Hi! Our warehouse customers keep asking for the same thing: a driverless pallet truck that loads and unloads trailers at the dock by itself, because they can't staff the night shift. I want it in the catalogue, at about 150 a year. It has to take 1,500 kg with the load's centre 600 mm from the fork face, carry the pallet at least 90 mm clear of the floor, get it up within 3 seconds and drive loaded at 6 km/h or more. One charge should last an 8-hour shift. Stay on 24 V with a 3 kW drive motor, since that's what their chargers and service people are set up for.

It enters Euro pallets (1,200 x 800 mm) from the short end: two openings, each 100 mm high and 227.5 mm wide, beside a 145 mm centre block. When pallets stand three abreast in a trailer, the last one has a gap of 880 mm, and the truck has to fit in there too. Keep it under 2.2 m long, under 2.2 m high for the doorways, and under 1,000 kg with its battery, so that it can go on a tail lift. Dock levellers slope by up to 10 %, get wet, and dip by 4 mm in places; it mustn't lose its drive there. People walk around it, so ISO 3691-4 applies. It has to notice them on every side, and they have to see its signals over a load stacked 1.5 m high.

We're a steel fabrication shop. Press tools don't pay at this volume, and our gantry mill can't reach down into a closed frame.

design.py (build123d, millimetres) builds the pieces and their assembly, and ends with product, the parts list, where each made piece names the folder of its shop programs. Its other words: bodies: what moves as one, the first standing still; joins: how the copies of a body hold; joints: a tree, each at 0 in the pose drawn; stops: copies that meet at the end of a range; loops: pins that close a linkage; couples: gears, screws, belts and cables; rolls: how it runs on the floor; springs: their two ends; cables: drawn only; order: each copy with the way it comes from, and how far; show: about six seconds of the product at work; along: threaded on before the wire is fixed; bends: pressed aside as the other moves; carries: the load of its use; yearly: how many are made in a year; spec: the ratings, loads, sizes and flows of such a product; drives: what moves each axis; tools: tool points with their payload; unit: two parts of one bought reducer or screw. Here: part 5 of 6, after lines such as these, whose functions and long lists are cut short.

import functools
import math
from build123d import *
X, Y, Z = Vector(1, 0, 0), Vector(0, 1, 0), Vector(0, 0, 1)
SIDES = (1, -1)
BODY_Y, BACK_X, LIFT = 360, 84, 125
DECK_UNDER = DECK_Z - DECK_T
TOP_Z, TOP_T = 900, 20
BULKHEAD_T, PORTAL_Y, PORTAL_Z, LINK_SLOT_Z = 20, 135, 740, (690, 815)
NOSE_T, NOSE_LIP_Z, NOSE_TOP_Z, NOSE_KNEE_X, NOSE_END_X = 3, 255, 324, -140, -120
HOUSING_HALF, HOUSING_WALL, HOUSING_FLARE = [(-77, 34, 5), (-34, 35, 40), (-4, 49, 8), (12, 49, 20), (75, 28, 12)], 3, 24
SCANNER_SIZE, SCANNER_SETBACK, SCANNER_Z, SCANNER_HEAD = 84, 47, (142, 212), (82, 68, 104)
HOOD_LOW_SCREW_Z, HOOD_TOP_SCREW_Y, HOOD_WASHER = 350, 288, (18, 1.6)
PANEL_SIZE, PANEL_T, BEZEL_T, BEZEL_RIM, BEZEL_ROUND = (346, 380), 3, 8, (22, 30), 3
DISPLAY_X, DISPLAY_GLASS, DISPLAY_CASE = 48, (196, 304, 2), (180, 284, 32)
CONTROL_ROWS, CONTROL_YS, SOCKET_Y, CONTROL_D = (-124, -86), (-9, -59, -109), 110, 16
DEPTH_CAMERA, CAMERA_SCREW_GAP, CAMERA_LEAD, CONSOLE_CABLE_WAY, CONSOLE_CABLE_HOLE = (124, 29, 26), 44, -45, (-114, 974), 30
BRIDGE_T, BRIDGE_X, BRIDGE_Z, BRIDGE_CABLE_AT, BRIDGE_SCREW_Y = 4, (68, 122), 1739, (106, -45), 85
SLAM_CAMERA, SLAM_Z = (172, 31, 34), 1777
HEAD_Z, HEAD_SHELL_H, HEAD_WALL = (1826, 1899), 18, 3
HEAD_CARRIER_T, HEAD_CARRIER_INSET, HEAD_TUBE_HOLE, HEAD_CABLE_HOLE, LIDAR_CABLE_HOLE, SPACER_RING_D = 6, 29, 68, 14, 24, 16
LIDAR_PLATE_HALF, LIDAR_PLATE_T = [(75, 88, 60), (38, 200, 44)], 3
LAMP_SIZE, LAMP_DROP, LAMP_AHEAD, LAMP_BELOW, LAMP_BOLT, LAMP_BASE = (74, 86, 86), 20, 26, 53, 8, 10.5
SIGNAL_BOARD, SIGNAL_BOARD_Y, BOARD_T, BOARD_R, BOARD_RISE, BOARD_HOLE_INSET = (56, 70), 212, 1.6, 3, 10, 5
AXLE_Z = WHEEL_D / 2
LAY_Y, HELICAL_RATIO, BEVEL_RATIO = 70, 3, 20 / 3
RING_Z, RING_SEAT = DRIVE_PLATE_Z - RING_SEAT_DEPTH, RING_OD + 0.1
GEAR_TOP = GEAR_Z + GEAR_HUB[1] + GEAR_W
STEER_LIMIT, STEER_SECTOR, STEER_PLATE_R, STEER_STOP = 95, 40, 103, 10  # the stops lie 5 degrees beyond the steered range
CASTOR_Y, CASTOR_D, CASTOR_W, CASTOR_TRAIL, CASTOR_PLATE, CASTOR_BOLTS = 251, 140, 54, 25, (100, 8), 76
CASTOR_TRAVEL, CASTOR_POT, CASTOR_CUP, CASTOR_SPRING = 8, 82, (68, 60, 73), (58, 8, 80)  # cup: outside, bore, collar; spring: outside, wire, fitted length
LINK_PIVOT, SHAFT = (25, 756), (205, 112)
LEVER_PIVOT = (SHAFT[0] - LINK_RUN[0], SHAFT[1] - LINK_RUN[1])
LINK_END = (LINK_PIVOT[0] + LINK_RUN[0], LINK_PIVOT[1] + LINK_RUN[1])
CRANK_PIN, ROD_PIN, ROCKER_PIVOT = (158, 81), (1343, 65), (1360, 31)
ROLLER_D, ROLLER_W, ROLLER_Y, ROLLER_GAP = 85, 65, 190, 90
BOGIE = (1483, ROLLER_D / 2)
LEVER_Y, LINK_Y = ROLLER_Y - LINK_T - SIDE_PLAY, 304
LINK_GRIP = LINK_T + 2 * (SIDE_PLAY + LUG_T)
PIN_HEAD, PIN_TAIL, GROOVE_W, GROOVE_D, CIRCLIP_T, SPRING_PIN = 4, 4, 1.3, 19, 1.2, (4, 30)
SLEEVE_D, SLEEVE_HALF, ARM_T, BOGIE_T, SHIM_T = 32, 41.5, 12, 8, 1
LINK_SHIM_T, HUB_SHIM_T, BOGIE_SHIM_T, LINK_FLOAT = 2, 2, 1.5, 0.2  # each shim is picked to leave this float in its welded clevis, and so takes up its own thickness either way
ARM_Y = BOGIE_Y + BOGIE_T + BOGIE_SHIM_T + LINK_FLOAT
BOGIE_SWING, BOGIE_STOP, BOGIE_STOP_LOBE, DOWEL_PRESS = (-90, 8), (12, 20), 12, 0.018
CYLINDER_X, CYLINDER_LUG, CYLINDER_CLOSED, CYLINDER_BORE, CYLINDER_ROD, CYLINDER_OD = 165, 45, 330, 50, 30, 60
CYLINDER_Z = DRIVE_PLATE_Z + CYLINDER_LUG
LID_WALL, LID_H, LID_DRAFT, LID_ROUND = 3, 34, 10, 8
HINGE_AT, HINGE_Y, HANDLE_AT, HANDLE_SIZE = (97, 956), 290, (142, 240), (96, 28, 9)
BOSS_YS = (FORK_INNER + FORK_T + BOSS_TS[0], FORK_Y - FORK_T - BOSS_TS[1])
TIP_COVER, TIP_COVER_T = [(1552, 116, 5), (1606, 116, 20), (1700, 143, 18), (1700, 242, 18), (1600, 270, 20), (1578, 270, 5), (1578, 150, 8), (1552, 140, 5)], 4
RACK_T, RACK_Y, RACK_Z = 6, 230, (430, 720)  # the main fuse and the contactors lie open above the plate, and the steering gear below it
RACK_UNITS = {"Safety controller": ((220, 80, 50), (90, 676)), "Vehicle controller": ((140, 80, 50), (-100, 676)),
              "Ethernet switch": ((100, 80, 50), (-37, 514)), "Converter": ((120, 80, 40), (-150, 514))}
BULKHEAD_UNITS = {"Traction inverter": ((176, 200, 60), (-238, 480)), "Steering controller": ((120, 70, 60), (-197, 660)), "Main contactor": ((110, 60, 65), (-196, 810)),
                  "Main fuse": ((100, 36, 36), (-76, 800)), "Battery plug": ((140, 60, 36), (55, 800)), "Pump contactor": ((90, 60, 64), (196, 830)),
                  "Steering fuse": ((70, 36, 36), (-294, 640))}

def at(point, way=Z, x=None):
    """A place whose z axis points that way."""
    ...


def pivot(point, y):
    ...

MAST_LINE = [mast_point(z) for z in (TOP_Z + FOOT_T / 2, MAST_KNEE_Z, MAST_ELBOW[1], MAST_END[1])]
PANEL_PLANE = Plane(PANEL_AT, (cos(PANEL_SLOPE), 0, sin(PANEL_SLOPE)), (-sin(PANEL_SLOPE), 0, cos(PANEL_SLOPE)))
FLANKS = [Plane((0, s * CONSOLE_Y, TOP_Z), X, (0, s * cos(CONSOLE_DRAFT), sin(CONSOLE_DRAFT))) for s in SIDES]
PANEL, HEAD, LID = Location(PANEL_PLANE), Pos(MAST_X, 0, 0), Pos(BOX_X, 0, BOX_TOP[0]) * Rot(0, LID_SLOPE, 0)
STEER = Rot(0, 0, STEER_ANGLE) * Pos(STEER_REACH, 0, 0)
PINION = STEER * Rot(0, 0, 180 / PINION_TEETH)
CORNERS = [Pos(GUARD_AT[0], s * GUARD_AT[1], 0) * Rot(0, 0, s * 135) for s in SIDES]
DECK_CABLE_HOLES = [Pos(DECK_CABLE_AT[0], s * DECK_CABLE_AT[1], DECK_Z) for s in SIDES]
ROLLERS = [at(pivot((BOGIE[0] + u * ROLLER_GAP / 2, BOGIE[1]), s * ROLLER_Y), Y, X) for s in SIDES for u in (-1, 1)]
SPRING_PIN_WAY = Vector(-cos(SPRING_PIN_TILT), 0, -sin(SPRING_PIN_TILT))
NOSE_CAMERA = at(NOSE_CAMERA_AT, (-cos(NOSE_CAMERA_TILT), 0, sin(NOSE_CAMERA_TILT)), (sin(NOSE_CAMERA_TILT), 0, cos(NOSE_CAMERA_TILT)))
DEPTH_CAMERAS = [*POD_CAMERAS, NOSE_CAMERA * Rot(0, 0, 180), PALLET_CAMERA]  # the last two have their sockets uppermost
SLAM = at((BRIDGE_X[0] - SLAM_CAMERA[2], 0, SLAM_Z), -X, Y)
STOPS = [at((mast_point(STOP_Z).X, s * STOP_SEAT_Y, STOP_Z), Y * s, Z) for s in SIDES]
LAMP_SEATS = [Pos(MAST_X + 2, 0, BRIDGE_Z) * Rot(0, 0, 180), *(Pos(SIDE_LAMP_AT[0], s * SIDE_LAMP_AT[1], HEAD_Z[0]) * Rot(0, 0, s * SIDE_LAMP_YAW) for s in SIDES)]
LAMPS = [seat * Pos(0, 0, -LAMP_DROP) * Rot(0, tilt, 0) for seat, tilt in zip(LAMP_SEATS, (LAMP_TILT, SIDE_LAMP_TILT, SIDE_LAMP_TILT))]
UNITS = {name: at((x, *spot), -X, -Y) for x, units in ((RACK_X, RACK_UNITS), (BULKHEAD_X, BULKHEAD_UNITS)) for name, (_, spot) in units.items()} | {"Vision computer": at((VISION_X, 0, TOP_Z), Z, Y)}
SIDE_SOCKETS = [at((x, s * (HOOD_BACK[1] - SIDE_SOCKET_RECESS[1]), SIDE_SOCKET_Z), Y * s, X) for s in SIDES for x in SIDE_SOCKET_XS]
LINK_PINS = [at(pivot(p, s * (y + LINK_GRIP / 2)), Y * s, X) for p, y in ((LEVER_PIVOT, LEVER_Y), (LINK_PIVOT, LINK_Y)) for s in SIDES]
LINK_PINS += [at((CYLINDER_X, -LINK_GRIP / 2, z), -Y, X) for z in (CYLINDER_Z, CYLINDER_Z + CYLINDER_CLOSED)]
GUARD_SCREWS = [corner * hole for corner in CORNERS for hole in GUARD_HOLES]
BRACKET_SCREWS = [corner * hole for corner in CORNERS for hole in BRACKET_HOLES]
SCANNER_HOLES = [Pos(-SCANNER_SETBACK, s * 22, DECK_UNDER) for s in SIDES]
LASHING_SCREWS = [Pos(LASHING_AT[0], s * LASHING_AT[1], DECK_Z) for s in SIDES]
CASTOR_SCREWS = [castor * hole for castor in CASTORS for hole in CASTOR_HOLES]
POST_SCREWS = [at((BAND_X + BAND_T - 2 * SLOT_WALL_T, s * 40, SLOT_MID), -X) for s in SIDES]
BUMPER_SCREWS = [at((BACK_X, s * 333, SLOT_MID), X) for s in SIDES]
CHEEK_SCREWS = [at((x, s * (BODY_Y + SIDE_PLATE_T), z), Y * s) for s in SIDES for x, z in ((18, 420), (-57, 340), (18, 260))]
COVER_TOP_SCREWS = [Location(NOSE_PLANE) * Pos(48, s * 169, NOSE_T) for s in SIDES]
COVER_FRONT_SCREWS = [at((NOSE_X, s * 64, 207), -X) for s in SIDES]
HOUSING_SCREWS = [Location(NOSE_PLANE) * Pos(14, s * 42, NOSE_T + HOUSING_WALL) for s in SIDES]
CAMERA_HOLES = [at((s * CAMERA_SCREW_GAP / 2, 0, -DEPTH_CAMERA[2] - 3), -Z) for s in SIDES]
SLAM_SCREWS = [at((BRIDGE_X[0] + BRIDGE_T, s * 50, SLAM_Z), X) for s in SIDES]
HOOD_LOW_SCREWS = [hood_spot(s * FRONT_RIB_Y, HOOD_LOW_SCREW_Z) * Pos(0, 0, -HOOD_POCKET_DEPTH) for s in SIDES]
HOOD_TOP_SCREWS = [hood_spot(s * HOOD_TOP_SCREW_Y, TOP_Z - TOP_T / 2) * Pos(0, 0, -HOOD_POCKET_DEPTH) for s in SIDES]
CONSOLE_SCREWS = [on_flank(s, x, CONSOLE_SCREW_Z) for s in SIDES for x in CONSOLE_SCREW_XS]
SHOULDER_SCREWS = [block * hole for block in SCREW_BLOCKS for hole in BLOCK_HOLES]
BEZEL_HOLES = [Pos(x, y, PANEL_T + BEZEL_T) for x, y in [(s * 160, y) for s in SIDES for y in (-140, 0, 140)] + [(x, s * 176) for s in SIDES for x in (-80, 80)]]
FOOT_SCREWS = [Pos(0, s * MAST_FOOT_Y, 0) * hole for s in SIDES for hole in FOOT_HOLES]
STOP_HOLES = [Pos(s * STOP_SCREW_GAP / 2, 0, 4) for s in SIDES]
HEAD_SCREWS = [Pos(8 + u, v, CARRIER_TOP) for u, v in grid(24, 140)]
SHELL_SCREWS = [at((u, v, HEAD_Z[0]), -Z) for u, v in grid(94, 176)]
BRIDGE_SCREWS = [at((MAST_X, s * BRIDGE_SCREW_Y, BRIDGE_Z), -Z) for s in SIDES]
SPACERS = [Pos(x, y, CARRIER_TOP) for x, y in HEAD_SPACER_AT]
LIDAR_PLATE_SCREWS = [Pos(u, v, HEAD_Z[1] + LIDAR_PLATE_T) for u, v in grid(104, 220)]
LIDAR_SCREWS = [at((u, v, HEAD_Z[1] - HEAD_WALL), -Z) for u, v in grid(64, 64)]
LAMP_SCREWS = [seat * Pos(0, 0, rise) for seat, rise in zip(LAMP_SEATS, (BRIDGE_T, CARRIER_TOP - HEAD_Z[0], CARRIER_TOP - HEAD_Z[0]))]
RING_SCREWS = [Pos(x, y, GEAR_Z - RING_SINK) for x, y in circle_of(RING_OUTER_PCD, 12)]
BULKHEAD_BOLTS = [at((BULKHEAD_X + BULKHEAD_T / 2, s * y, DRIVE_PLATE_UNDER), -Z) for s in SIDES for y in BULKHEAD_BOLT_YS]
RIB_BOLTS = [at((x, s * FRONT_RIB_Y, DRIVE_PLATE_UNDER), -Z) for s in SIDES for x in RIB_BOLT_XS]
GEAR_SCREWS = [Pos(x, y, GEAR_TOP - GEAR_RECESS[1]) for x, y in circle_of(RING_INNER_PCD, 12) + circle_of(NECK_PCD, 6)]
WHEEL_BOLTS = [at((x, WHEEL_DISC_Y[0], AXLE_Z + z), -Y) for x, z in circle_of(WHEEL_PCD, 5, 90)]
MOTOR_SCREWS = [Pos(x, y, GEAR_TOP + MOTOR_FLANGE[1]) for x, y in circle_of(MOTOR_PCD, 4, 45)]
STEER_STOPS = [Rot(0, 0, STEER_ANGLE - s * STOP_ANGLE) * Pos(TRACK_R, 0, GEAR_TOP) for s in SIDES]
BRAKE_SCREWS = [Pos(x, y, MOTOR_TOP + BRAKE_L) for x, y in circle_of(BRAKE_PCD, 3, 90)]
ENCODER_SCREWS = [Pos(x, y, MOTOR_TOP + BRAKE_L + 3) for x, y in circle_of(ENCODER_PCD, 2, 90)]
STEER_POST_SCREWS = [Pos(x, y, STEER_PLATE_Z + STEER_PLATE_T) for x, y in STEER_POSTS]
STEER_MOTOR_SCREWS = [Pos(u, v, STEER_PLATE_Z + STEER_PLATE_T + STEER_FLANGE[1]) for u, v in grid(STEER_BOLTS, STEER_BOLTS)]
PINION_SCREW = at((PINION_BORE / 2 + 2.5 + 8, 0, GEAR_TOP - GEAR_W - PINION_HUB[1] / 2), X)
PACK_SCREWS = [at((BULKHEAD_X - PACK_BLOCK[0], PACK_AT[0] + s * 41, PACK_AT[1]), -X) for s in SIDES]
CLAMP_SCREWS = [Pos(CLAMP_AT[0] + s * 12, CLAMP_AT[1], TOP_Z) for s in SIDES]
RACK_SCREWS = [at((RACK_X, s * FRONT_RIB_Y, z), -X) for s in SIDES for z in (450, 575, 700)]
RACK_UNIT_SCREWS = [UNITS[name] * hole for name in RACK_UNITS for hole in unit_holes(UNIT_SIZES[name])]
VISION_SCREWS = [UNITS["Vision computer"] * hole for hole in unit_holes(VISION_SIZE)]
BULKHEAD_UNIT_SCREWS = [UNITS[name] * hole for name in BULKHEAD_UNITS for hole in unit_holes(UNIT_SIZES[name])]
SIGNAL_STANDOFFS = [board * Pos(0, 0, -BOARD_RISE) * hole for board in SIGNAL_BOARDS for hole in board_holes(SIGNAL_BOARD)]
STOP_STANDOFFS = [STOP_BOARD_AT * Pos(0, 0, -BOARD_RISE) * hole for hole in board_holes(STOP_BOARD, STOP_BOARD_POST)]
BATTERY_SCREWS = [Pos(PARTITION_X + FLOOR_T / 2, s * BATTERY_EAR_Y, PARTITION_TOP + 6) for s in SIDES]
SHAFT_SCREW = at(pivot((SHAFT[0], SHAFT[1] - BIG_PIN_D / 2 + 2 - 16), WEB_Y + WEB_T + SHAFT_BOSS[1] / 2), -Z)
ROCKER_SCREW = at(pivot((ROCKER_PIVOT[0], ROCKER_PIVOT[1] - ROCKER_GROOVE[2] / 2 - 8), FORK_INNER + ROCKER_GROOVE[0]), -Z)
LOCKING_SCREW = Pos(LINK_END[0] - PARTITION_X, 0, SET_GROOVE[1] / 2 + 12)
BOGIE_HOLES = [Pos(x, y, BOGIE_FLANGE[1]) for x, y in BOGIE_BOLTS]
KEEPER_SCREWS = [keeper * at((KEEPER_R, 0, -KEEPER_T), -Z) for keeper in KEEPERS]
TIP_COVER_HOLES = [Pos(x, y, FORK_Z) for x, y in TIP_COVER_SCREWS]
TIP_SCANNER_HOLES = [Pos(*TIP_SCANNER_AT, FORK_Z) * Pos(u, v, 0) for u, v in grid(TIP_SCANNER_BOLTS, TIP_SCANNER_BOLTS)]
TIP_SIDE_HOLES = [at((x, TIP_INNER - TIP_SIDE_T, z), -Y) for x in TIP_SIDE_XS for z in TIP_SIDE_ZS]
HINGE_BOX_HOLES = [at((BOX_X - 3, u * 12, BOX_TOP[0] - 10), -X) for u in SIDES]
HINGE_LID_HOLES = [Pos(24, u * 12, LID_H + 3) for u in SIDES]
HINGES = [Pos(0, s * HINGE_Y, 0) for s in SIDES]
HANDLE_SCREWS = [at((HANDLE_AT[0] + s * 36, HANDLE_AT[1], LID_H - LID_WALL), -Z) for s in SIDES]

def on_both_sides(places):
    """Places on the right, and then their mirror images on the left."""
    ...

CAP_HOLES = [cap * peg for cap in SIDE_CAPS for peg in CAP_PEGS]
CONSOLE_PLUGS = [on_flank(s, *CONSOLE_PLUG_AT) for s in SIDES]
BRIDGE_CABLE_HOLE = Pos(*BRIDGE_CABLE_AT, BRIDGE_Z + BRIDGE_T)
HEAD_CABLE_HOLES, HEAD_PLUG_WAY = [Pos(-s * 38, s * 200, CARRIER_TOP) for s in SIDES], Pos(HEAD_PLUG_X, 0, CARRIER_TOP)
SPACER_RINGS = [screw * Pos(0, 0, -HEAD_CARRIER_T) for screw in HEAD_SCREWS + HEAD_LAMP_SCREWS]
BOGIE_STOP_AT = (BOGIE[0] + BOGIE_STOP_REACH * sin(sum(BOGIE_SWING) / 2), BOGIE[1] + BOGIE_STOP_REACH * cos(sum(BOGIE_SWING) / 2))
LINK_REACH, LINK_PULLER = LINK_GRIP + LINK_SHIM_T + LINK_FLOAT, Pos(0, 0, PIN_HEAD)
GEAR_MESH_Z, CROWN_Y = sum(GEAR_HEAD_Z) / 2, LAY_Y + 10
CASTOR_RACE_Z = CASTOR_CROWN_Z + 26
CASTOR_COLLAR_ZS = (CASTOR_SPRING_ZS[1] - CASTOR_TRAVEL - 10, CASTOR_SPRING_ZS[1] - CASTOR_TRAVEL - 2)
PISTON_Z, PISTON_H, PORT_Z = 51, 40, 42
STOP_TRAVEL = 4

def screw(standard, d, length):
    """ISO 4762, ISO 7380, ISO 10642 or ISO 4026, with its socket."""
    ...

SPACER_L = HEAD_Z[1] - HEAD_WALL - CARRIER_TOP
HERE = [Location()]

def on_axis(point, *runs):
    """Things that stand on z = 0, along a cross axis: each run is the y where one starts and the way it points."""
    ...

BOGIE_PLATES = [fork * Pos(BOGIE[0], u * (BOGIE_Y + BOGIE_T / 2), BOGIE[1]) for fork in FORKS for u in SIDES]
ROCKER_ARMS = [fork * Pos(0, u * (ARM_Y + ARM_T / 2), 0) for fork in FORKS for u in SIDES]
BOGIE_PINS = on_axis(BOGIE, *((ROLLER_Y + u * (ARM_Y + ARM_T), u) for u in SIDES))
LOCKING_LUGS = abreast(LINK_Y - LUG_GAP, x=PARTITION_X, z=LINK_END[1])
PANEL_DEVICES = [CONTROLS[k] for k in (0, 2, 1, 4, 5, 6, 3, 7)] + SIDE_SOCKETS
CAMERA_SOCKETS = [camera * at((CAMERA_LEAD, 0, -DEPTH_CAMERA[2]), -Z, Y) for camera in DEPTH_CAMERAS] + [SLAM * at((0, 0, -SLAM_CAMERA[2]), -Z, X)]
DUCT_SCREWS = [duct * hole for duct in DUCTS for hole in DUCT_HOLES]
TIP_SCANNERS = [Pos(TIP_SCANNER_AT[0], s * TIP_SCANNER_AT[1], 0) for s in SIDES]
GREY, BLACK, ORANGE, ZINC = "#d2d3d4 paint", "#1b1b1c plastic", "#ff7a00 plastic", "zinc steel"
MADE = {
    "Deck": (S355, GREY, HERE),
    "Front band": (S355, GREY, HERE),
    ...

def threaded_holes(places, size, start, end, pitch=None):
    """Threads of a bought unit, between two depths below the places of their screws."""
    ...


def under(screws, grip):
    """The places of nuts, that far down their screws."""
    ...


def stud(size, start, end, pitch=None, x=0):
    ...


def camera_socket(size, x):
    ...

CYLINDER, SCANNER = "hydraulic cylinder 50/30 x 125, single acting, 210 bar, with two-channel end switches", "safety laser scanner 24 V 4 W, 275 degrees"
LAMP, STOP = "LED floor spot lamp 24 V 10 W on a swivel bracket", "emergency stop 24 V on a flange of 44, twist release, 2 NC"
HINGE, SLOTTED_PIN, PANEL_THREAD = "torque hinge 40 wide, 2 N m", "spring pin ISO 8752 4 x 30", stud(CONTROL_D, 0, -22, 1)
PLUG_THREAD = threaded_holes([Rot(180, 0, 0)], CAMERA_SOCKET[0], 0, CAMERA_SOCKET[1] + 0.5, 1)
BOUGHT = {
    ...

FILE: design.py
    "Link circlip": ("shaft circlip DIN 471 20 x 1.2, groove 19 x 1.3", "spring steel", "blackened steel", 1.3, [pin * Pos(0, 0, -LINK_REACH - 0.05 - CIRCLIP_T) for pin in LINK_PINS]),
    "Link shim": ("shim ring DIN 988 20 x 28 x 2", "steel", "steel", 4.7, [pin * Pos(0, 0, -LINK_GRIP - LINK_SHIM_T) for pin in LINK_PINS]),
    "Hub shim": ("shim ring DIN 988 20 x 28 x 2", "steel", "steel", 4.7, on_axis(ROCKER_PIVOT, (BOSS_YS[0], 1), (BOSS_YS[1], -1))),
    "Bogie shim": ("shim ring DIN 988 16 x 22 x 1.5", "steel", "steel", 2.1, [pin * Pos(0, 0, -ARM_T - BOGIE_SHIM_T) for pin in BOGIE_PINS]),
    "Bogie stop": ("hardened dowel pin 12 m6 x 20", "steel", "steel", 17.6, on_axis(BOGIE_STOP_AT, *((ROLLER_Y + u * (ARM_Y + ARM_T - BOGIE_STOP[1]), u) for u in SIDES))),
    "Axle spring pin": (SLOTTED_PIN, "spring steel", "blackened steel", 1.8, [plate * Pos(u * ROLLER_GAP / 2, 0, 0) for plate in BOGIE_PLATES for u in (-1, 1)]),
    "Rod spring pin": (SLOTTED_PIN, "spring steel", "blackened steel", 1.8, [arm * at(pivot(ROD_PIN, 0), SPRING_PIN_WAY) for arm in ROCKER_ARMS]),
    "Cylinder barrel": (CYLINDER, "steel", "black paint", 3500, [Pos(CYLINDER_X, 0, CYLINDER_Z)]),
    "Cylinder ram": (CYLINDER, "steel", "chrome", 2400, [Pos(CYLINDER_X, 0, CYLINDER_Z)]),
    "Power pack": ("hydraulic power pack 24 V 2.2 kW S3-15, gear pump 6 l/min, 1 l tank, check and lowering valves, relief valve set to 135 bar", "aluminium", "#2d2f33 paint", 15000, HERE),
    "Battery": ("lithium-ion traction battery 24 V 12 kWh in a steel case, with BMS protection, fuse, thermistors, a keyed main socket and a charging socket", "steel", "#2d2f33 paint", 175000, HERE),
    "Vision computer": ("vision computer 24 V 60 W with Wi-Fi, inertial sensor and heat sink, M12 sockets, L-coded for its supply", "aluminium", "black paint", 2200, [UNITS["Vision computer"]]),
    "Safety controller": ("safety controller 24 V 10 W, PL e, two channels, with read-back, monitored reset and mode inputs, M12 sockets", "ABS", "#f2c200 plastic", 700, [UNITS["Safety controller"]]),
    "Vehicle controller": ("vehicle controller 24 V 8 W, CAN, low-side outputs of 3 A, M12 sockets, L-coded for its supply, four poles of 4 A for the coils", "aluminium", "aluminium", 500, [UNITS["Vehicle controller"]]),
    "Ethernet switch": ("Ethernet switch 24 V 6 W, M12 sockets", "aluminium", "#2b4f8a paint", 350, [UNITS["Ethernet switch"]]),
    "Converter": ("isolated DC/DC converter 24 V to 24 V 16 A with remote on/off, screw terminals", "aluminium", "black paint", 550, [UNITS["Converter"]]),
    "Traction inverter": ("AC motor inverter 24 V 350 A with encoder input, safe torque off, and a key input that precharges its link", "aluminium", "black paint", 2200, [UNITS["Traction inverter"]]),
    "Steering controller": ("brushless motor controller 24 V 50 A with safe torque off, and a key input that precharges its link", "aluminium", "black paint", 650, [UNITS["Steering controller"]]),
    "Main contactor": ("main contactor 24 V 400 A with magnetic blow-outs and a mirror contact", "PA6", BLACK, 850, [UNITS["Main contactor"]]),
    "Main fuse": ("fuse holder with a strip fuse of 300 A and blade fuses of 20 A and 5 A", "PA6", BLACK, 150, [UNITS["Main fuse"]]),
    "Steering fuse": ("fuse 50 A in its holder", "PA6", BLACK, 90, [UNITS["Steering fuse"]]),
    "Battery plug": ("keyed battery connector 24 V 320 A with pilot contacts", "PA6", "#8a8d90 plastic", 450, [UNITS["Battery plug"]]),
    "Pump contactor": ("pump contactor 24 V 150 A with a mirror contact and a strip fuse of 160 A", "PA6", BLACK, 500, [UNITS["Pump contactor"]]),
    "Scanner": (SCANNER, "aluminium", "#f2d200 paint", 520, CORNERS, threaded_holes(SCANNER_HOLES, 5, DECK_UNDER - SCANNER_Z[1], 20)),
    "Scanner head": (SCANNER, "PC", BLACK, 130, [corner * Pos(-SCANNER_SETBACK, 0, 0) for corner in CORNERS]),
    "Scanner display": (SCANNER, "PC", BLACK, 2, CORNERS),
    "Tip scanner": ("flat safety laser scanner 24 V 4 W, 275 degrees", "aluminium", BLACK, 400, TIP_SCANNERS, threaded_holes([TIP_SCANNERS[0].inverse() * hole for hole in TIP_SCANNER_HOLES], 5, TIP_COVER_T, 16)),
    "Depth camera": ("stereo depth camera 24 V 4 W, 124 x 29 x 26", "aluminium", "#3c3e42 paint", 120, DEPTH_CAMERAS, threaded_holes(CAMERA_HOLES, 4, 3, 13) + camera_socket(DEPTH_CAMERA, CAMERA_LEAD)),
    "SLAM camera": ("stereo navigation camera 24 V 4 W, 172 x 31 x 34", "aluminium", "#232426 paint", 200, [SLAM], threaded_holes([SLAM.inverse() * hole for hole in SLAM_SCREWS], 4, BRIDGE_T, BRIDGE_T + 10) + camera_socket(SLAM_CAMERA, 0)),
    "Camera plug": ("angled M12 plug, keyed, with a coupling nut, moulded on its lead", "PA6", BLACK, 12, CAMERA_SOCKETS[2:], PLUG_THREAD),
    "Pod plug": ("straight M12 plug, keyed, with a coupling nut, moulded on its lead", "PA6", BLACK, 12, CAMERA_SOCKETS[:2], PLUG_THREAD),
    "Lidar": ("navigation lidar 24 V 10 W, 360 degrees", "aluminium", BLACK, 700, [HEAD], threaded_holes(LIDAR_SCREWS, 5, HEAD_WALL + LIDAR_PLATE_T, 18)),
    "Lamp": (LAMP, "aluminium", "#1b1b1c paint", 520, LAMPS),
    "Lamp lens": (LAMP, "glass", "#34363a plastic", 25, LAMPS),
    "Lamp bracket": (LAMP, "steel", "#1b1b1c paint", 90, LAMP_SEATS, threaded_holes([Pos()], 8, 0, LAMP_BASE)),  # aimed once and clamped, so no joint
    "Light strip": ("LED strip 24 V potted in polyurethane, 6 x 14, amber 4 W and blue 4 W", "TPU", "#e8e8e8 plastic", 60, [HEAD * Rot(0, 0, turn) for turn in (0, 180)]),
    "Stop collar": (STOP, "PA6", "#f2d200 plastic", 45, STOPS),
    "Stop button": (STOP, "PA6", "#e01b1b plastic", 10, STOPS),
    "Display": ("touchscreen 13 inch 24 V 12 W with sounder", "glass", "#aab0b5 plastic", 1500, [PANEL * Pos(DISPLAY_X, 0, PANEL_T)]),
    "Service socket": ("service socket M12 for a 16 mm hole", "steel", "blackened steel", 25, PANEL_DEVICES[:2] + SIDE_SOCKETS, PANEL_THREAD),
    "Mode selector": ("selector switch 16 mm, 24 V, three positions, two channels", "PA6", BLACK, 30, PANEL_DEVICES[2:3], PANEL_THREAD),
    "Push button": ("push button 16 mm, 24 V, 1 NO", "PA6", "#e8e8e8 plastic", 15, PANEL_DEVICES[3:5], PANEL_THREAD),
    "Key switch": ("key switch 16 mm, 24 V 5 A, two poles", "PA6", BLACK, 40, PANEL_DEVICES[5:6], PANEL_THREAD),
    "Capped socket": ("Ethernet socket with cap for a 16 mm hole", "PA6", BLACK, 25, PANEL_DEVICES[6:8], PANEL_THREAD),
    "Panel nut": ("panel nut M16 x 1, 19 across flats", "brass", "nickel", 2.7, [place * Pos(0, 0, -PANEL_T - 3) for place in PANEL_DEVICES], threaded_holes([Pos(0, 0, 3)], CONTROL_D, 0, 3, 1)),
    "Hinge leaf": (HINGE, "steel", "blackened steel", 55, HINGES),
    "Hinge flap": (HINGE, "steel", "blackened steel", 40, [LID * hinge for hinge in HINGES]),
    "Lid handle": ("ledge handle 96 x 28, 2 x M5", "zinc", "chrome", 90, [LID], threaded_holes(HANDLE_SCREWS, 5, LID_WALL, LID_WALL + HANDLE_SIZE[2] - 1)),
    "Head spacer": (f"hexagon standoff M5 x {SPACER_L}, male and female", "steel", ZINC, 22, [HEAD * spacer for spacer in SPACERS], stud(5, 0, -HEAD_CARRIER_T) + threaded_holes([Pos(0, 0, SPACER_L)], 5, 0, 12)),
    "Board standoff": ("hexagon standoff M3 x 10, male and female", "brass", "nickel", 2, SIGNAL_STANDOFFS + STOP_STANDOFFS, stud(3, 0, -RACK_T) + threaded_holes([Pos(0, 0, BOARD_RISE)], 3, 0, BOARD_RISE - 2)),
    "Hood washer": ("large or penny washer ISO7093 M6, 18 x 1.6, zinc steel", "steel", "blackened steel", 2.8, HOOD_LOW_SCREWS + HOOD_TOP_SCREWS),
    "Housing nut": ("CLINCH M4", None, None, None, under(HOUSING_SCREWS, HOUSING_WALL + NOSE_T)),
    "Cover nut": ("CLINCH M5", None, None, None, under(COVER_TOP_SCREWS, 2 * NOSE_T)),
    "Bridge nut": ("CLINCH M6", None, None, None, under([HEAD * screw for screw in HEAD_SCREWS], HEAD_CARRIER_T + HEAD_WALL + BRIDGE_T)),
    "Spacer ring": ("spacer ring 9 x 16 x 3", "steel", ZINC, 3.2, [HEAD * ring for ring in SPACER_RINGS]),
    "Head grommet": ("rubber grommet for a hole of 14, groove 9", "rubber", "black rubber", 1.2, [HEAD * hole for hole in HEAD_CABLE_HOLES]),
    "Plug grommet": ("rubber grommet for a hole of 20, groove 9", "rubber", "black rubber", 1.8, [HEAD * HEAD_PLUG_WAY]),
    "Bridge grommet": ("rubber grommet for a hole of 14, groove 4", "rubber", "black rubber", 0.8, [BRIDGE_CABLE_HOLE]),
    "Deck grommet": ("rubber grommet for a hole of 24, groove 10", "rubber", "black rubber", 2.2, DECK_CABLE_HOLES),
    "Console plug": ("blind rubber grommet for a hole of 14, groove 3", "rubber", "black rubber", 0.9, CONSOLE_PLUGS),
    "Cable clamp": ("stacking cable clamp for 3 x 11, 2 x 5 and 1 x 4, two M6 inserts", "PA6", BLACK, 60, HERE, threaded_holes(CLAMP_SCREWS, 6, TOP_T, TOP_T + 14)),
    "Cap peg": ("snap-in peg with a flat bonding head, for a hole of 10 in 3 mm", "PA6", "black plastic", 0.4, CAP_HOLES),
    "Shoulder screw": ("TAPPING 4.2x13", None, None, None, SHOULDER_SCREWS),
    "Lock nut": ("ISO7040 M5", None, None, None, under([HEAD * hole for hole in LIDAR_PLATE_SCREWS] + [LID * hinge * hole for hinge in HINGES for hole in HINGE_LID_HOLES], 6)),
}

# Screws: standard, thread, length and places. Cap screws, set screws and those of the running gear go in with thread-locking compound
SCREWS = {
    "Bulkhead screw": ("ISO4762", 10, 45, BULKHEAD_BOLTS),
    "Rib screw": ("ISO4762", 5, 35, RIB_BOLTS),
    "Guard screw": ("ISO7380", 5, 10, GUARD_SCREWS),
    "Bracket screw": ("ISO10642", 6, 16, BRACKET_SCREWS),
    "Scanner screw": ("ISO10642", 5, 16, [corner * hole for corner in CORNERS for hole in SCANNER_HOLES]),
    "Lashing plug": ("ISO4762", 10, 10, LASHING_SCREWS),
    "Castor screw": ("ISO4762", 10, 25, CASTOR_SCREWS),
    "Bumper front screw": ("ISO7380", 6, 16, POST_SCREWS),
    "Bumper rear screw": ("ISO4762", 6, 16, BUMPER_SCREWS),
    "Cheek screw": ("ISO10642", 8, 25, CHEEK_SCREWS),
    "Cover screw": ("ISO7380", 5, 10, COVER_TOP_SCREWS + COVER_FRONT_SCREWS),
    "Housing screw": ("ISO7380", 4, 8, HOUSING_SCREWS),
    "Camera screw": ("ISO7380", 4, 10, [camera * hole for camera in DEPTH_CAMERAS for hole in CAMERA_HOLES] + SLAM_SCREWS),
    "Hood screw": ("ISO7380", 6, 16, [hole * Pos(0, 0, HOOD_WASHER[1]) for hole in HOOD_LOW_SCREWS + HOOD_TOP_SCREWS]),
    "Console screw": ("ISO7380", 5, 10, CONSOLE_SCREWS),
    "Bezel screw": ("ISO10642", 4, 20, [PANEL * hole for hole in BEZEL_HOLES]),
    "Foot screw": ("ISO4762", 10, 35, FOOT_SCREWS),
    "Upper stop screw": ("ISO7380", 4, 20, [stop * STOP_HOLES[0] for stop in STOPS]),
    "Lower stop screw": ("ISO7380", 4, 16, [stop * STOP_HOLES[1] for stop in STOPS]),
    "Head screw": ("ISO4762", 6, 20, [HEAD * hole for hole in HEAD_SCREWS]),
    "Bridge screw": ("ISO7380", 4, 6, BRIDGE_SCREWS),
    "Lower shell screw": ("ISO4762", 6, 10, [HEAD * hole for hole in SHELL_SCREWS]),
    "Upper shell screw": ("ISO7380", 5, 10, [HEAD * spacer * Pos(0, 0, SPACER_L + HEAD_WALL) for spacer in SPACERS]),
    "Lidar plate screw": ("ISO7380", 5, 16, [HEAD * hole for hole in LIDAR_PLATE_SCREWS]),
    "Lidar screw": ("ISO7380", 5, 16, [HEAD * hole for hole in LIDAR_SCREWS]),
    "Lamp screw": ("ISO4762", 8, 20, LAMP_SCREWS[1:]),
    "Front lamp screw": ("ISO4762", 8, 12, LAMP_SCREWS[:1]),
    "Ring screw": ("ISO4762", 8, 35, RING_SCREWS),
    "Gear screw": ("ISO4762", 8, 35, GEAR_SCREWS),
    "Wheel bolt": ("ISO4762", 12, 25, WHEEL_BOLTS),
    "Motor screw": ("ISO4762", 8, 35, MOTOR_SCREWS),
    "Steering stop": ("ISO4762", STEER_STOP, 20, STEER_STOPS),
    "Brake screw": ("ISO4762", 6, 80, BRAKE_SCREWS),
    "Encoder screw": ("ISO7380", 4, 10, ENCODER_SCREWS),
    "Post screw": ("ISO4762", 10, 80, [STEER * hole for hole in STEER_POST_SCREWS]),
    "Steering motor screw": ("ISO4762", 6, 20, [STEER * hole for hole in STEER_MOTOR_SCREWS]),
    "Pinion screw": ("ISO4026", 5, 8, [PINION * PINION_SCREW]),
    "Pack screw": ("ISO4762", 10, 150, PACK_SCREWS),
    "Clamp screw": ("ISO4762", 6, 30, CLAMP_SCREWS),
    "Plate screw": ("ISO7380", 5, 16, RACK_SCREWS),
    "Controller screw": ("ISO7380", 5, 10, RACK_UNIT_SCREWS),
    "Computer screw": ("ISO7380", 5, 10, VISION_SCREWS),
    "Power unit screw": ("ISO7380", 6, 16, BULKHEAD_UNIT_SCREWS),
    "Board screw": ("ISO7380", 3, 6, [post * Pos(0, 0, BOARD_RISE + BOARD_T) for post in SIGNAL_STANDOFFS + STOP_STANDOFFS]),
    "Battery screw": ("ISO4762", 8, 25, BATTERY_SCREWS),
    "Shaft screw": ("ISO4026", 8, 16, on_both_sides([SHAFT_SCREW])),
    "Rocker screw": ("ISO4026", 6, 8, on_both_sides([ROCKER_SCREW])),
    "Locking screw": ("ISO4026", 6, 12, [lug * LOCKING_SCREW for lug in LOCKING_LUGS]),
    "Bogie screw": ("ISO10642", 5, 12, [pin * hole for pin in BOGIE_PINS for hole in BOGIE_HOLES]),
    "Keeper screw": ("ISO4762", 6, 20, KEEPER_SCREWS),
    "Tip cover screw": ("ISO10642", 5, 12, on_both_sides(TIP_COVER_HOLES)),
    "Tip scanner screw": ("ISO10642", 5, 12, on_both_sides(TIP_SCANNER_HOLES)),
    "Tip side screw": ("ISO10642", 4, 10, on_both_sides(TIP_SIDE_HOLES)),
    "Duct screw": ("ISO10642", 4, 8, DUCT_SCREWS),
    "Leaf screw": ("ISO7380", 5, 10, [hinge * hole for hinge in HINGES for hole in HINGE_BOX_HOLES]),

    "Flap screw": ("ISO7380", 5, 16, [LID * hinge * hole for hinge in HINGES for hole in HINGE_LID_HOLES]),
    "Handle screw": ("ISO7380", 5, 10, [LID * hole for hole in HANDLE_SCREWS]),
}
PLACES = {name: row[2] for name, row in MADE.items()} | {name: row[4] for name, row in BOUGHT.items()} | {name: row[3] for name, row in SCREWS.items()}


def placed(name, piece):
    return [place * piece for place in PLACES[name]]


def screws(name):
    return placed(name, screw(*SCREWS[name][:3]))


# The product


def bought_entry(sold_as, material, finish, grams, places, threads=None):
    return {key: value for key, value in (("bought", sold_as), ("material", material), ("finish", finish), ("grams", grams), ("threads", threads)) if value}


BLACK_SCREWS = ("Housing", "Hood", "Bezel", "Upper shell", "Lidar plate", "Leaf", "Flap")
PIECES = {name: {"folder": name.lower().replace(" ", "_"), "material": material, "finish": finish} for name, (material, finish, _) in MADE.items()}
PIECES |= {name: bought_entry(*row) for name, row in BOUGHT.items()}
PIECES |= {name: {"bought": f"{standard} M{d}x{length}", "finish": "blackened steel" if name.removesuffix(" screw") in BLACK_SCREWS else ZINC} for name, (standard, d, length, _) in SCREWS.items()}
PIECES["Link circlip"]["flexible"] = PIECES["Castor buffer"]["flexible"] = True


def copies(*names):
    """Every copy of the pieces named; a name with a number stands for itself."""
    return [copy for name in names for copy in ([name] if name not in PLACES else [f"{name}-{k + 1}" for k in range(len(PLACES[name]))])]


def share(k, parts, *names):
    """The kth of so many equal shares of each piece's copies: with two, the right side's or the left side's."""
    return [copy for name in names for every in [copies(name)] for copy in every[k * len(every) // parts:(k + 1) * len(every) // parts]]


def some(name, *numbers):
    return [f"{name}-{number}" for number in numbers]


def joined(how, host, *guests):
    """Each copy of the guests is joined to the copy of the host that carries it."""
    hosts = copies(*host) if isinstance(host, list) else copies(host)
    return [[hosts[k * len(hosts) // len(every)], copy, how] for guest in guests for every in [copies(*guest) if isinstance(guest, list) else copies(guest)] for k, copy in enumerate(every)]


HANDS = list(enumerate(zip(("right", "left"), SIDES)))
CHEEKS, SIDE_PLATES, NOSE_PLATES, MAST_TUBES, HOUSINGS, TIPS, TIP_COVERS, PODS, SHOULDERS, STOP_BOSSES = (
    [f"Right {name}", f"Left {name}"] for name in ("cheek", "side plate", "nose plate", "mast tube", "wheel housing", "fork tip", "tip cover", "pod", "shoulder", "stop boss"))

BODIES = {
    "frame": ["Deck-1"],
    "drive unit": copies("Steering inner ring", "Ring gear", "Steering stop", "Gear screw", "Gear case", "Traction motor", "Motor screw", "Brake", "Brake screw", "Encoder", "Encoder screw"),
    "drive wheel": copies("Wheel shaft", "Drive wheel", "Wheel bolt"),
    "lay shaft": copies("Lay shaft"),
    "motor rotor": copies("Motor rotor", "Input pinion", "Motor key", "Brake disc"),
    "steering pinion": copies("Steering pinion", "Steering shaft", "Pinion key", "Pinion screw"),
    "levers": copies("Torque tube", "Lift lever", "Crank", "Shaft bush", "Eccentric pin", "Keeper plate", "Keeper screw") + some("Bush", 1, 2),
    "load frame": copies("Box wall", "Box front", "Partition", "Rear link lug", "Locking lug", "Box floor", "Skirt", "Fork web", "Inner web", "Outer web", "Camera bracket", "Fork", "Fork bar", "Shaft boss", *HOUSINGS, "Inner boss", "Outer boss", "Cable duct",
                         *TIPS, *TIP_COVERS, "Tip side cover", "Tip scanner", "Tip cover screw", "Tip scanner screw", "Tip side screw", "Depth camera-4", "Battery", "Battery screw", "Shaft pin",
                         "Shaft screw", "Rocker pin", "Rocker screw", "Hub shim", "Rear link pin", "Locking screw", "Duct boss", "Duct screw", "Camera plug-2", "Hinge leaf", "Leaf screw")
    + some("Cylinder lug", 3, 4) + some("Camera screw", 7, 8) + some("Link pin", 6) + some("Link shim", 6) + some("Link circlip", 6),
    "barrel": copies("Cylinder barrel"),
    "ram": copies("Cylinder ram"),
    "lid": copies("Lid", "Hinge flap", "Flap screw", "Lid handle", "Handle screw") + share(1, 2, "Lock nut"),
}
for k, (hand, s) in HANDS:
    BODIES |= {
        f"{hand} castor stem": share(k, 2, "Castor stem", "Castor buffer"),
        f"{hand} castor": share(k, 2, "Castor fork"),
        f"{hand} castor wheel": share(k, 2, "Castor wheel"),
        f"{hand} link": share(k, 2, "Upper link") + some("Bush", 3 + k, 5 + k),
        f"{hand} rod": share(k, 2, "Push rod", "Rod sleeve", "Rod bush") + some("Bush", 7 + k),
        f"{hand} rocker": share(k, 2, "Rocker hub", "Rocker arm", "Rocker bush", "Rod pin", "Rod spring pin", "Bogie pin", "Bogie screw", "Bogie shim", "Bogie stop"),
        f"{hand} bogie": share(k, 2, "Bogie plate", "Bogie bush", "Roller axle", "Axle spring pin", "Roller inner ring", "Shim ring"),
        f"{hand} front roller": share(2 * k, 4, "Load roller", "Roller outer ring"),
        f"{hand} rear roller": share(2 * k + 1, 4, "Load roller", "Roller outer ring"),
        f"{hand} stop": share(k, 2, "Stop button"),
    }

JOINS = [  # MAG welds: butt seams between fork, wheel housing and tip, fillets elsewhere
    *joined("weld", "Deck", "Front band", "Side band", "End plate", "Castor rib", CHEEKS),
    *joined("weld", "Front band", "Tongue"),
    *joined("weld", "End plate", "Wing"),
    *joined("weld", "Drive plate", "Castor rib", "Lever lug", "Cylinder beam", some("Cylinder lug", 1, 2), CHEEKS),
    *joined("weld", "Cylinder beam", some("Lever lug", 1, 3)),
    *joined("weld", "Bulkhead", "Front link lug", CHEEKS),
    *joined("weld", "Top plate", "Bulkhead", "Front rib", "Console bracket", CHEEKS),
    *joined("weld", "Bumper skirt", "Bumper cap", "Slot floor"),
    *joined("weld", "Slot floor", "Front slot wall", "Side slot wall"),
    *joined("weld", SIDE_PLATES, NOSE_PLATES),
    *joined("weld", MAST_TUBES, "Mast foot"),
    *joined("weld", "Bridge", MAST_TUBES),
    *joined("weld", "Box wall", "Box front", "Partition", "Box floor", "Camera bracket", "Fork", "Inner web", "Outer web"),
    *joined("weld", "Partition", "Box floor", "Rear link lug", "Locking lug", some("Cylinder lug", 3, 4)),
    *joined("weld", "Box floor", "Skirt", "Fork web", "Inner web", "Outer web"),
    *joined("weld", "Fork", "Fork web", "Inner web", "Outer web", "Fork bar", "Duct boss", HOUSINGS),
    *joined("weld", "Cable duct", "Tip side cover"),
    *joined("weld", "Fork web", "Shaft boss"),
    *joined("weld", HOUSINGS, "Inner boss", "Outer boss", TIPS),
    *joined("weld", TIPS, "Inner boss", "Outer boss"),
    *joined("weld", "Torque tube", "Lift lever", "Crank"),
    *joined("weld", "Push rod", "Rod sleeve"),
    *joined("weld", "Rocker hub", "Rocker arm"),
    # Bushes, spring pins and clinch nuts are drawn at the size of their holes; their oversize is as sold
    *joined("press", "Lift lever", some("Bush", 1, 2)),
    *joined("press", "Upper link", some("Bush", 3, 4), some("Bush", 5, 6)),
    *joined("press", "Push rod", some("Bush", 7, 8)),
    *joined("press", "Torque tube", "Shaft bush"),
    *joined("press", "Rod sleeve", "Rod bush"),
    *joined("press", "Rocker hub", "Rocker bush"),
    *joined("press", "Rocker arm", "Rod spring pin", some("Bogie stop", 1, 2, 4, 3)),
    *joined("press", "Bogie plate", "Bogie bush", "Axle spring pin"),
    *joined("press", "Load roller", "Roller outer ring"),
    *joined("press", some("Lever lug", 2, 4) + some("Front link lug", 2, 4) + some("Cylinder lug", 2, 4), "Link pin"),
    *joined("snap", "Link pin", "Link circlip"),
    *joined("glue", "Hood", "Badge plate"),
    *joined("glue", "Console", "Panel frame", "Slot filler"),
    *joined("glue", SHOULDERS, PODS, "Screw block"),
    *joined("glue", "Panel", "Display"),
    *joined("glue", "Lower head shell", "Light band"),
    *joined("glue", "Light band", "Light strip"),
    *joined("glue", "Lamp", "Lamp lens"),
    *joined("glue", "Lower head shell", "Spacer ring"),
    *joined("press", "Nose cover", "Housing nut"),
    *joined("press", NOSE_PLATES, "Cover nut"),
    *joined("press", "Bridge", "Bridge nut"),
    *joined("snap", "Lower head shell", "Head grommet", "Plug grommet"),
    *joined("snap", "Bridge", "Bridge grommet"),
    *joined("snap", "Deck", "Deck grommet"),
    *joined("snap", "Console", "Cap peg", "Console plug"),
    *joined("glue", "Side cap", "Cap peg"),
]


def hinge(name, on, moves, point, axis=Y, **more):
    return {"name": name, "type": "hinge", "on": on, "moves": moves, "at": point, "axis": axis, **more}


JOINTS = [
    hinge("steer", "frame", "drive unit", (0, 0, RING_Z), Z, range=[-STEER_LIMIT, STEER_LIMIT]),
    hinge("traction", "drive unit", "drive wheel", (0, 0, AXLE_Z)),
    hinge("lay shaft", "drive unit", "lay shaft", (0, LAY_Y, GEAR_MESH_Z), Z),
    hinge("motor", "drive unit", "motor rotor", (0, 0, GEAR_TOP), Z),
    hinge("steering pinion", "frame", "steering pinion", (STEER * Pos(0, 0, GEAR_TOP)).position, Z),
    hinge("cylinder foot", "frame", "barrel", (CYLINDER_X, 0, CYLINDER_Z)),
    {"name": "lift", "type": "slide", "on": "barrel", "moves": "ram", "at": (CYLINDER_X, 0, CYLINDER_Z + PISTON_Z), "axis": Z, "range": [0, LIFT]},
    hinge("levers", "frame", "levers", pivot(LEVER_PIVOT, 0)),
    hinge("lever shaft", "levers", "load frame", pivot(SHAFT, 0)),
    hinge("lid", "load frame", "lid", pivot(HINGE_AT, 0), -Y, range=[0, 99], holds_by=["Hinge leaf-1", "Hinge flap-1"]),  # it opens against the mast; the hinges hold 1.6 times its weight, and 16 N at a finger notch lifts it
]
LOOPS = [{"between": ["ram", "load frame"], "at": (CYLINDER_X, 0, CYLINDER_Z + CYLINDER_CLOSED), "axis": Y}]
for k, (hand, s) in HANDS:
    JOINTS += [
        {"name": f"{hand} suspension", "type": "slide", "on": "frame", "moves": f"{hand} castor stem", "at": (0, s * CASTOR_Y, CASTOR_COLLAR_ZS[0]), "axis": Z, "range": [0, CASTOR_TRAVEL]},
        hinge(f"{hand} swivel", f"{hand} castor stem", f"{hand} castor", (0, s * CASTOR_Y, CASTOR_RACE_Z), Z),
        hinge(f"{hand} castor wheel", f"{hand} castor", f"{hand} castor wheel", PLACES["Castor wheel"][k].position),
        hinge(f"{hand} link", "frame", f"{hand} link", pivot(LINK_PIVOT, s * LINK_Y)),
        hinge(f"{hand} rod", "levers", f"{hand} rod", pivot(CRANK_PIN, s * ROLLER_Y)),
        hinge(f"{hand} rocker", "load frame", f"{hand} rocker", pivot(ROCKER_PIVOT, s * ROLLER_Y)),
        hinge(f"{hand} bogie", f"{hand} rocker", f"{hand} bogie", pivot(BOGIE, s * ROLLER_Y), range=list(BOGIE_SWING), after={"lift": LIFT}),  # a balance beam, which the floor keeps level; the fork leaves it its whole swing only when raised
        hinge(f"{hand} front roller", f"{hand} bogie", f"{hand} front roller", ROLLERS[2 * k].position),
        hinge(f"{hand} rear roller", f"{hand} bogie", f"{hand} rear roller", ROLLERS[2 * k + 1].position),
        {"name": f"{hand} stop", "type": "slide", "on": "frame", "moves": f"{hand} stop", "at": STOPS[k].position, "axis": Y * -s, "range": [0, STOP_TRAVEL]},  # it latches when struck and a twist frees it; only the stroke is a joint
    ]
    LOOPS += [{"between": [f"{hand} link", "load frame"], "at": pivot(LINK_END, s * LINK_Y), "axis": Y}, {"between": [f"{hand} rod", f"{hand} rocker"], "at": pivot(ROD_PIN, s * ROLLER_Y), "axis": Y}]


# Order of assembly. Each frame's core is welded first, and its pivots and the steering ring's seat are machined while their axes lie open: the drive frame's core is flat, with nothing over the seat.
# The plates that close them follow, and then the coat, before anything else is fitted; here the plates are steps like the rest


def put(names, *moves):
    """A step: the copies come in along these moves, given from their place outward."""
    names = copies(*names) if isinstance(names, list) else copies(names)
    if len(moves) > 1:
        return [{"put": names, "path": list(moves)}]
    return [{"put": names, **({"from": moves[0].normalized(), "travel": round(moves[0].length)} if moves else {})}]


def each(names, *moves):
    """A step for the right side and its mirror image for the left."""
    names = copies(*names) if isinstance(names, list) else copies(names)
    return put(names[:len(names) // 2], *moves) + put(names[len(names) // 2:], *(Vector(v.X, -v.Y, v.Z) for v in moves))


def way_of(copy):
    name, _, number = copy.rpartition("-")
    return PLACES[name][int(number) - 1].z_axis.direction


def along_axes(*names, travel=None, then=()):
    """Steps for screws and the like, each along its own axis; those that lie alike go in together."""
    ways = {}
    for copy in copies(*names):
        name = copy.rpartition("-")[0]
        ways.setdefault((name, *(round(v, 3) + 0 for v in way_of(copy))), []).append(copy)
    return [step for (name, *_), alike in ways.items() for step in put(alike, way_of(alike[0]) * (travel or SCREWS[name][2] + 5), *then)]


def group(name, *steps):
    return [{"group": name, "steps": sum(steps, [])}]


def running_gear(k, hand, s):
    """One fork's push rod, rocker and bogie with its rollers."""
    mine = lambda *names: share(k, 2, *names)
    axle = lambda n: share(2 * k + n, 4, "Roller axle")
    rollers = [group(f"{hand} roller {n + 1}", put(share(2 * k + n, 4, "Load roller")),
                     *(put(share(4 * k + 2 * n + u, 8, "Roller outer ring", "Roller inner ring"), Y * way * 20) for u, way in enumerate(SIDES)), put(axle(n), Y * 90),
                     along_axes(*share(2 * k + n, 4, "Shim ring"), travel=15)) for n in range(2)]
    plates = [group(f"{hand} bogie plate {n + 1}", put(mine("Bogie plate")[n]), put(mine("Bogie bush")[n], Y * 15)) for n in range(2)]
    return sum(rollers + plates, []) + sum([
        group(f"{hand} bogie", put(f"@{hand} bogie plate 1"), put([f"@{hand} roller 1"], Y * -20), put([f"@{hand} roller 2"], Y * -20), put(f"@{hand} bogie plate 2", Y * -20), put(mine("Axle spring pin"), Z * 50)),
        group(f"{hand} rod", put(mine("Push rod")), put(mine("Rod sleeve"), Y * 70), put(f"Bush-{7 + k}", Y * 30), along_axes(*mine("Rod bush"), travel=-25)),
        group(f"{hand} running gear", put(mine("Rocker hub")), put(mine("Rocker arm")[0], Y * 20), put(mine("Rocker arm")[1], Y * -20), along_axes(*mine("Rocker bush"), travel=-25),
              put(f"@{hand} rod", Z * 80), put(mine("Rod pin"), Y * 120), along_axes(*mine("Rod spring pin"), travel=40), put(f"@{hand} bogie", X * 120), put(mine("Bogie shim"), X * 50),
              along_axes(*mine("Bogie pin", "Bogie stop"), travel=30), along_axes(*mine("Bogie screw")))], [])


def retained(*pins, then=()):
    """The shims and circlips of those link pins."""
    return along_axes(*some("Link shim", *pins), *some("Link circlip", *pins), travel=-10, then=then)


def bulkhead_unit(name):
    y = BULKHEAD_UNITS[name][1][0]
    return put(name, X * -8, Y * -y, OUT) if abs(y) > PORTAL_Y else put(name, OUT)


OUT, UP_MAST = X * -500, [(b - a).normalized() for a, b in zip(MAST_LINE, MAST_LINE[1:])]
ORDER = sum([
    group("frame core", put("Drive plate"), put("Lever lug", Z * -140), put("Cylinder beam", Z * -140), put(some("Cylinder lug", 1, 2), Z * 90), put("Castor rib", Z * -60)),
    group("bulkhead", put("Bulkhead"), put("Front link lug", OUT)),
    group("upper frame", put("@frame core"), put("@bulkhead", Z * 100), along_axes("Bulkhead screw"), put("Front rib", Z * 100), along_axes("Rib screw"), each(CHEEKS, Y * 100)),
    put("Deck"), put("Front band", Z * -90), put("Tongue", Z * -70), each("Side band", Y * 60), put("End plate", Z * -200), put("Wing", X * 100), put("@upper frame", Z * 100),
    put("Top plate", Z * 70), put("Console bracket", Z * 50), put("Deck grommet", Z * 14, X * -200),

    *(group(f"{hand} castor", put(share(k, 2, "Castor plate", "Castor stem", "Castor spring", "Castor buffer", "Castor fork", "Castor wheel")), *(put(shim, Z * 60) for shim in share(k, 2, "Castor shim")))
      + put(f"@{hand} castor", Z * -280) for k, (hand, s) in HANDS),
    *(put(copies("Castor screw")[k::2], Z * -27, Y * s * 8, Z * -230) for k, s in enumerate(SIDES)),
    *map(bulkhead_unit, sorted(BULKHEAD_UNITS, key=lambda name: -abs(UNITS[name].position.Y))), along_axes("Power unit screw"),
    group("ring gear", put("Ring gear"), along_axes("Steering stop")),
    put(["Steering outer ring", "Steering inner ring"], Z * 10, OUT), along_axes("Ring screw", travel=60, then=[OUT]), put("@ring gear", Z * 15, OUT), along_axes(*some("Gear screw", *range(1, 13)), travel=55, then=[OUT]),
    group("gearbox", put(["Gear case", "Wheel shaft", "Lay shaft", "Input pinion"]), put("Drive wheel", Y * -120), along_axes("Wheel bolt")),
    put("@gearbox", Z * -330), along_axes(*some("Gear screw", *range(13, 19)), travel=55, then=[OUT]),
    group("motor", put(["Traction motor", "Motor rotor"]), along_axes("Motor key", travel=120), put(["Brake", "Brake disc"], Z * 90), along_axes("Brake screw"), put("Encoder", Z * 30), along_axes("Encoder screw")),
    put("@motor", Z * 75, OUT), along_axes("Motor screw", travel=370, then=[OUT]),
    put("Power pack", X * -6, Z * 40, Y * -58, OUT), along_axes("Pack screw"),
    *(group(name.lower(), put(name), put(f"Sensor nut-{k + 1}", Z * -20)) for k, name in enumerate(("Steering sensor", "Home sensor"))),
    group("steering drive", put("Steering plate"), put(["Steering motor", "Steering shaft"], Z * 70), along_axes("Steering motor screw"), along_axes("Pinion key", travel=100), put("Steering pinion", Z * -60),
          along_axes("Pinion screw"), put("@steering sensor", Z * 20), put("@home sensor", Z * 20)),
    put("Steering post", Z * 70, OUT), put("@steering drive", Z * 70, Y * 15, OUT), along_axes("Post screw", travel=340, then=[OUT]),
    put("Cable clamp", OUT), along_axes("Clamp screw"),
    group("electronics", put("Electronics plate"), put(list(RACK_UNITS), X * -20), along_axes("Controller screw"), along_axes(*some("Board standoff", *range(9, 14)), travel=10), put("Stop board", X * -50),
          along_axes(*some("Board screw", *range(9, 14)))),
    put("@electronics", OUT), along_axes("Plate screw"), put("Vision computer", Z * 60), along_axes("Computer screw"),

    *(group(f"{hand} scanner", put(share(k, 2, "Scanner", "Scanner head", "Scanner display")), put(share(k, 2, "Scanner bracket"), Z * 20), along_axes(*share(k, 2, "Scanner screw")))
      + put(f"@{hand} scanner", Z * -230) for k, (hand, s) in HANDS),
    along_axes("Bracket screw"), each("Scanner guard", Vector(-60, 60, 0)), along_axes("Guard screw"),
    group("bumper", put("Bumper skirt"), put("Slot floor", Z * 20), each("Bumper cap", Vector(30, 50, 0)), put("Front slot wall", Z * 40), put("Side slot wall", Z * 40)),
    put("@bumper", Z * -160), put("Slot plate", X * -30), along_axes("Bumper front screw", "Bumper rear screw"),
    *(group(f"{hand} nose corner", put(NOSE_PLATES[k]), along_axes(f"Cover nut-{k + 1}", travel=10), put(SIDE_PLATES[k], Y * s * 250)) + put(f"@{hand} nose corner", Y * s * 280) for k, (hand, s) in HANDS),
    along_axes("Cheek screw", "Lashing plug"),
    group("nose", put("Nose cover"), along_axes("Housing nut", travel=10), put("Nose housing", Plane(NOSE_CAMERA).z_dir * 80), along_axes("Housing screw"), along_axes("Depth camera-3", travel=60), along_axes(*some("Camera screw", 5, 6)),
          along_axes("Camera plug-1", travel=15)),
    put("@nose", Plane(NOSE_CAMERA).z_dir * 200), along_axes("Cover screw"),

    group("levers", put("Torque tube"), each("Lift lever", Y * 70), each("Crank", Y * 20), along_axes(*some("Bush", 1, 2), travel=80), along_axes("Shaft bush", travel=-30)),
    *(running_gear(k, hand, s) for k, (hand, s) in HANDS),
    *(group(f"{hand} fork", put(HOUSINGS[k]), put(share(k, 2, "Inner boss", "Outer boss"), Z * -50), put(share(k, 2, "Fork"), Z * 70), put(share(k, 2, "Fork bar"), Z * -60),
            put(TIPS[k], X * 30), put(share(k, 2, "Duct boss"), Y * -s * 30))
      for k, (hand, s) in HANDS),
    group("load core", put("Box floor"), put("Partition", Z * 50), put(["Rear link lug", "Locking lug", *some("Cylinder lug", 3, 4)], X * -150), put(["Fork web", "Inner web", "Outer web"], Z * -250), each("Shaft boss", Y * 80),
          put("@right fork", Z * -80), put("@left fork", Z * -80)),
    group("load frame", put("@load core"), put("Box wall", Z * 800), put("Camera bracket", X * -20, Z * 200), put("Box front", X * -30), put("Skirt", Z * -250),
          put("@levers", X * -150), each("Shaft pin", Y * 67, Z * -150), along_axes("Shaft screw"), put("@right running gear", Z * -120), put("@left running gear", Z * -120), put("Hub shim", Z * -50),
          each("Eccentric pin", Y * -70, Z * -120), each("Keeper plate", Y * -20, Z * -120), along_axes("Keeper screw"), each("Rocker pin", Y * -170, Z * -60), along_axes("Rocker screw"),
          *(group(f"{hand} tip scanner", put(TIP_COVERS[k]), put(share(k, 2, "Tip scanner"), Z * -20), along_axes(*share(k, 2, "Tip scanner screw"))) + put(f"@{hand} tip scanner", Z * 80) for k, (hand, s) in HANDS),
          along_axes("Tip cover screw"),
          *(group(f"{hand} duct", put(share(k, 2, "Cable duct")), put(share(k, 2, "Tip side cover"), X * 20)) + put(f"@{hand} duct", Y * -s * 15, X * 60, Z * 100) for k, (hand, s) in HANDS),
          along_axes("Tip side screw", "Duct screw"), along_axes("Depth camera-4", travel=40),
          along_axes(*some("Camera screw", 7, 8), "Camera plug-2", travel=15, then=[Y * 60, Z * 200]),
          *(group(f"{hand} link", put(share(k, 2, "Upper link")), put(some("Bush", 3 + k, 5 + k), Y * 30)) + put(f"@{hand} link", X * -250) for k, (hand, s) in HANDS),
          each("Rear link pin", Y * -70, X * -150), along_axes("Locking screw")),
    put(["Cylinder barrel", "Cylinder ram"], X * 120), put("Link pin-5", Y * -80, X * 120), retained(5),
    put("@load frame", X * 250), each(some("Link pin", 1, 2), Y * 60, Z * -200), each(some("Link pin", 3, 4), Y * 130), put("Link pin-6", Y * -80, Z * 330),
    retained(1, 2, then=[Z * -200]), retained(3, 4), retained(6, then=[Z * 330]), put("Battery", Z * 700), along_axes("Battery screw"),
    group("lid", put("Lid"), put("Lid handle", Z * 20), along_axes("Handle screw"), *(put(share(k, 2, "Hinge leaf", "Hinge flap"), Z * 70) for k in range(2)), along_axes("Flap screw"),
          along_axes(*share(1, 2, "Lock nut"), travel=50)),
    put("@lid", Z * 80), along_axes("Leaf screw"),

    group("console", put("Console"), put("Panel frame", PANEL_PLANE.z_dir * -6, Z * -320)), put("@console", Z * 100), along_axes("Console screw"),
    group("mast", put("Bridge"), along_axes("Bridge nut", travel=10), each(MAST_TUBES, Y * 60), put("Mast foot", UP_MAST[0] * -30)),
    put("@mast", OUT), each("Foot screw", Z * -45, Y * 10, OUT),
    each("Slot filler", UP_MAST[0] * 160, UP_MAST[1] * 50, Y * -40, X * 250),
    *(group(f"{hand} pod", put(PODS[k]), along_axes(f"Depth camera-{k + 1}", travel=40), along_axes(*share(k, 5, "Camera screw")))
      + group(f"{hand} shoulder", put(SHOULDERS[k]), put(share(k, 2, "Screw block"), Z * -130), along_axes(*some("Service socket", 3 + 2 * k, 4 + 2 * k), travel=30), along_axes(*some("Panel nut", 9 + 2 * k, 10 + 2 * k), travel=-25),
              put(f"@{hand} pod", X * -160), along_axes(f"Pod plug-{k + 1}", travel=80)) + put(f"@{hand} shoulder", Z * 3.2, UP_MAST[0] * 28, Y * s * 220) for k, (hand, s) in HANDS),
    along_axes("Shoulder screw", travel=150, then=[X * -60, Z * 400]), along_axes("Console plug", travel=12),
    group("panel", put("Panel"), along_axes("Display", *some("Service socket", 1, 2), "Mode selector", "Push button", "Key switch", "Capped socket", travel=45), along_axes(*some("Panel nut", *range(1, 9)), travel=-40)),
    put("@panel", PANEL_PLANE.z_dir * 50), along_axes("Bezel", travel=50), along_axes("Bezel screw"),

    put("Bridge grommet", Z * 12, X * 100), along_axes("SLAM camera", travel=60), along_axes(*some("Camera screw", 9, 10)), put(share(0, 3, "Lamp", "Lamp lens", "Lamp bracket"), X * -250), along_axes("Front lamp screw", "Bridge screw"),
    along_axes("Camera plug-3", travel=40),
    each(STOP_BOSSES, Y * 60), *(put(share(k, 2, "Stop collar", "Stop button"), Y * s * 40) for k, (hand, s) in HANDS), along_axes("Upper stop screw", "Lower stop screw"),
    group("band", put("Light band"), put("Light strip", Z * 40)),
    group("head", put("Lower head shell"), along_axes("Spacer ring", travel=10), put("Head carrier", Z * 30), along_axes("Lower shell screw"), along_axes("Head grommet", "Plug grommet", travel=14), *(put(share(k, 3, "Lamp", "Lamp lens", "Lamp bracket"), Z * -20) for k in (1, 2)), along_axes("Lamp screw"),
          along_axes(*some("Board standoff", *range(1, 9)), travel=10), put("Signal board", Z * 20), along_axes(*some("Board screw", *range(1, 9))), along_axes("Head spacer", travel=10), put("@band", Z * 70)),
    put("@head", Z * 200), along_axes("Head screw"),
    group("head top", put("Upper head shell"), put("Lidar plate", Z * 10), along_axes("Lidar plate screw"), along_axes(*share(0, 2, "Lock nut"), travel=25), put("Lidar", Z * 10), along_axes("Lidar screw")),
    put("@head top", Z * 30), along_axes("Upper shell screw"),
    put("Hood", OUT), along_axes("Hood washer", travel=10), along_axes("Hood screw"), put("Badge plate", X * -30),
    *(group(f"{hand} cap", put(share(k, 2, "Side cap")), along_axes(*share(k, 2, "Cap peg"), travel=-10)) + put(f"@{hand} cap", FLANKS[k].z_dir * 10) for k, (hand, s) in HANDS),
], [])


# Cables
#
# Rails: battery 24 V, 520 A for seconds, through plug, 300 A fuse and main contactor; logic 24 V, 11.5 A of 16, through the 20 A fuse, the converter and the fuses of the stop board, on 4 mm2;
# key line 24 V, 2 A at most, through the 5 A fuse and one pole of the key switch to the key inputs of traction inverter and steering controller, which charge their links from it within a second.
# The key's other pole turns the converter on: with the key out the logic rail is dead, both contactors are open and the brake is on.
# The vehicle controller closes the main contactor only when both drives report their links within 2 V of the battery, so it makes on 200 A at most; the links stay charged through a stop.
# Traction motor (125 A, 350 A peak): traction inverter, three cables of 35 mm2, and a six-core cable for its sensor bearing and temperature sensor.
# Steering motor (20 A, 40 A peak): 35 mm2 as far as the 50 A fuse, 10 mm2 to and from the steering controller, three cables of 6 mm2, and a screened cable for its encoder.
# Pump (130 A): 160 A fuse, pump contactor, 25 mm2.
# Four scanners, two stop buttons, mode selector, the cylinder's end switches, traction encoder, steering sensor and home sensor, two channels each, and the reset button: safety controller (1.2 A, fuse 3 A).
# It alone picks the mode, mutes the fork tips' fields by the forks' height, and holds the speed in a bend to 0.1 g; after a stop button it starts only on a press and release of the reset button.
# A stop has two paths. The safety controller takes both drives' torque off by leads of its own; and it drops the stop board's two force-guided relays, whose contacts in series
# feed the coils of both contactors, the brake (1.7 A) and the lowering valve (0.8 A): 3.5 A, fuse 5 A. It reads back both relays and both contactors before every start.
# The low ends of both contactors' coils, brake and valve, and the signal boards' active-low inputs, with lamps and strips: vehicle controller (2.3 A, fuse 4 A), which leads inverter, steering and battery by CAN.
# Five cameras, lidar, display, the job button and the panel's sockets: vision computer (4.3 A, fuse 7.5 A); the controllers share the Ethernet switch (fuse 1 A).
# A signal cable holds all the cores of its unit, supply and return too. Cable ties, edge strips and the plugs at the other leads' far ends are left undrawn

SIGNAL_D, LOGIC_D, PHASE_D, STEER_FEED_D, POWER_D, PUMP_D, HOSE_D = 4, 5, 6, 7, 11, 9, 12
VISION, BOARD = "Vision computer", "Stop board"
SAFETY, VEHICLE, SWITCH, CONVERTER = RACK_UNITS
INVERTER, STEERING, CONTACTOR, FUSE, PLUG, PUMP, STEERING_FUSE = BULKHEAD_UNITS
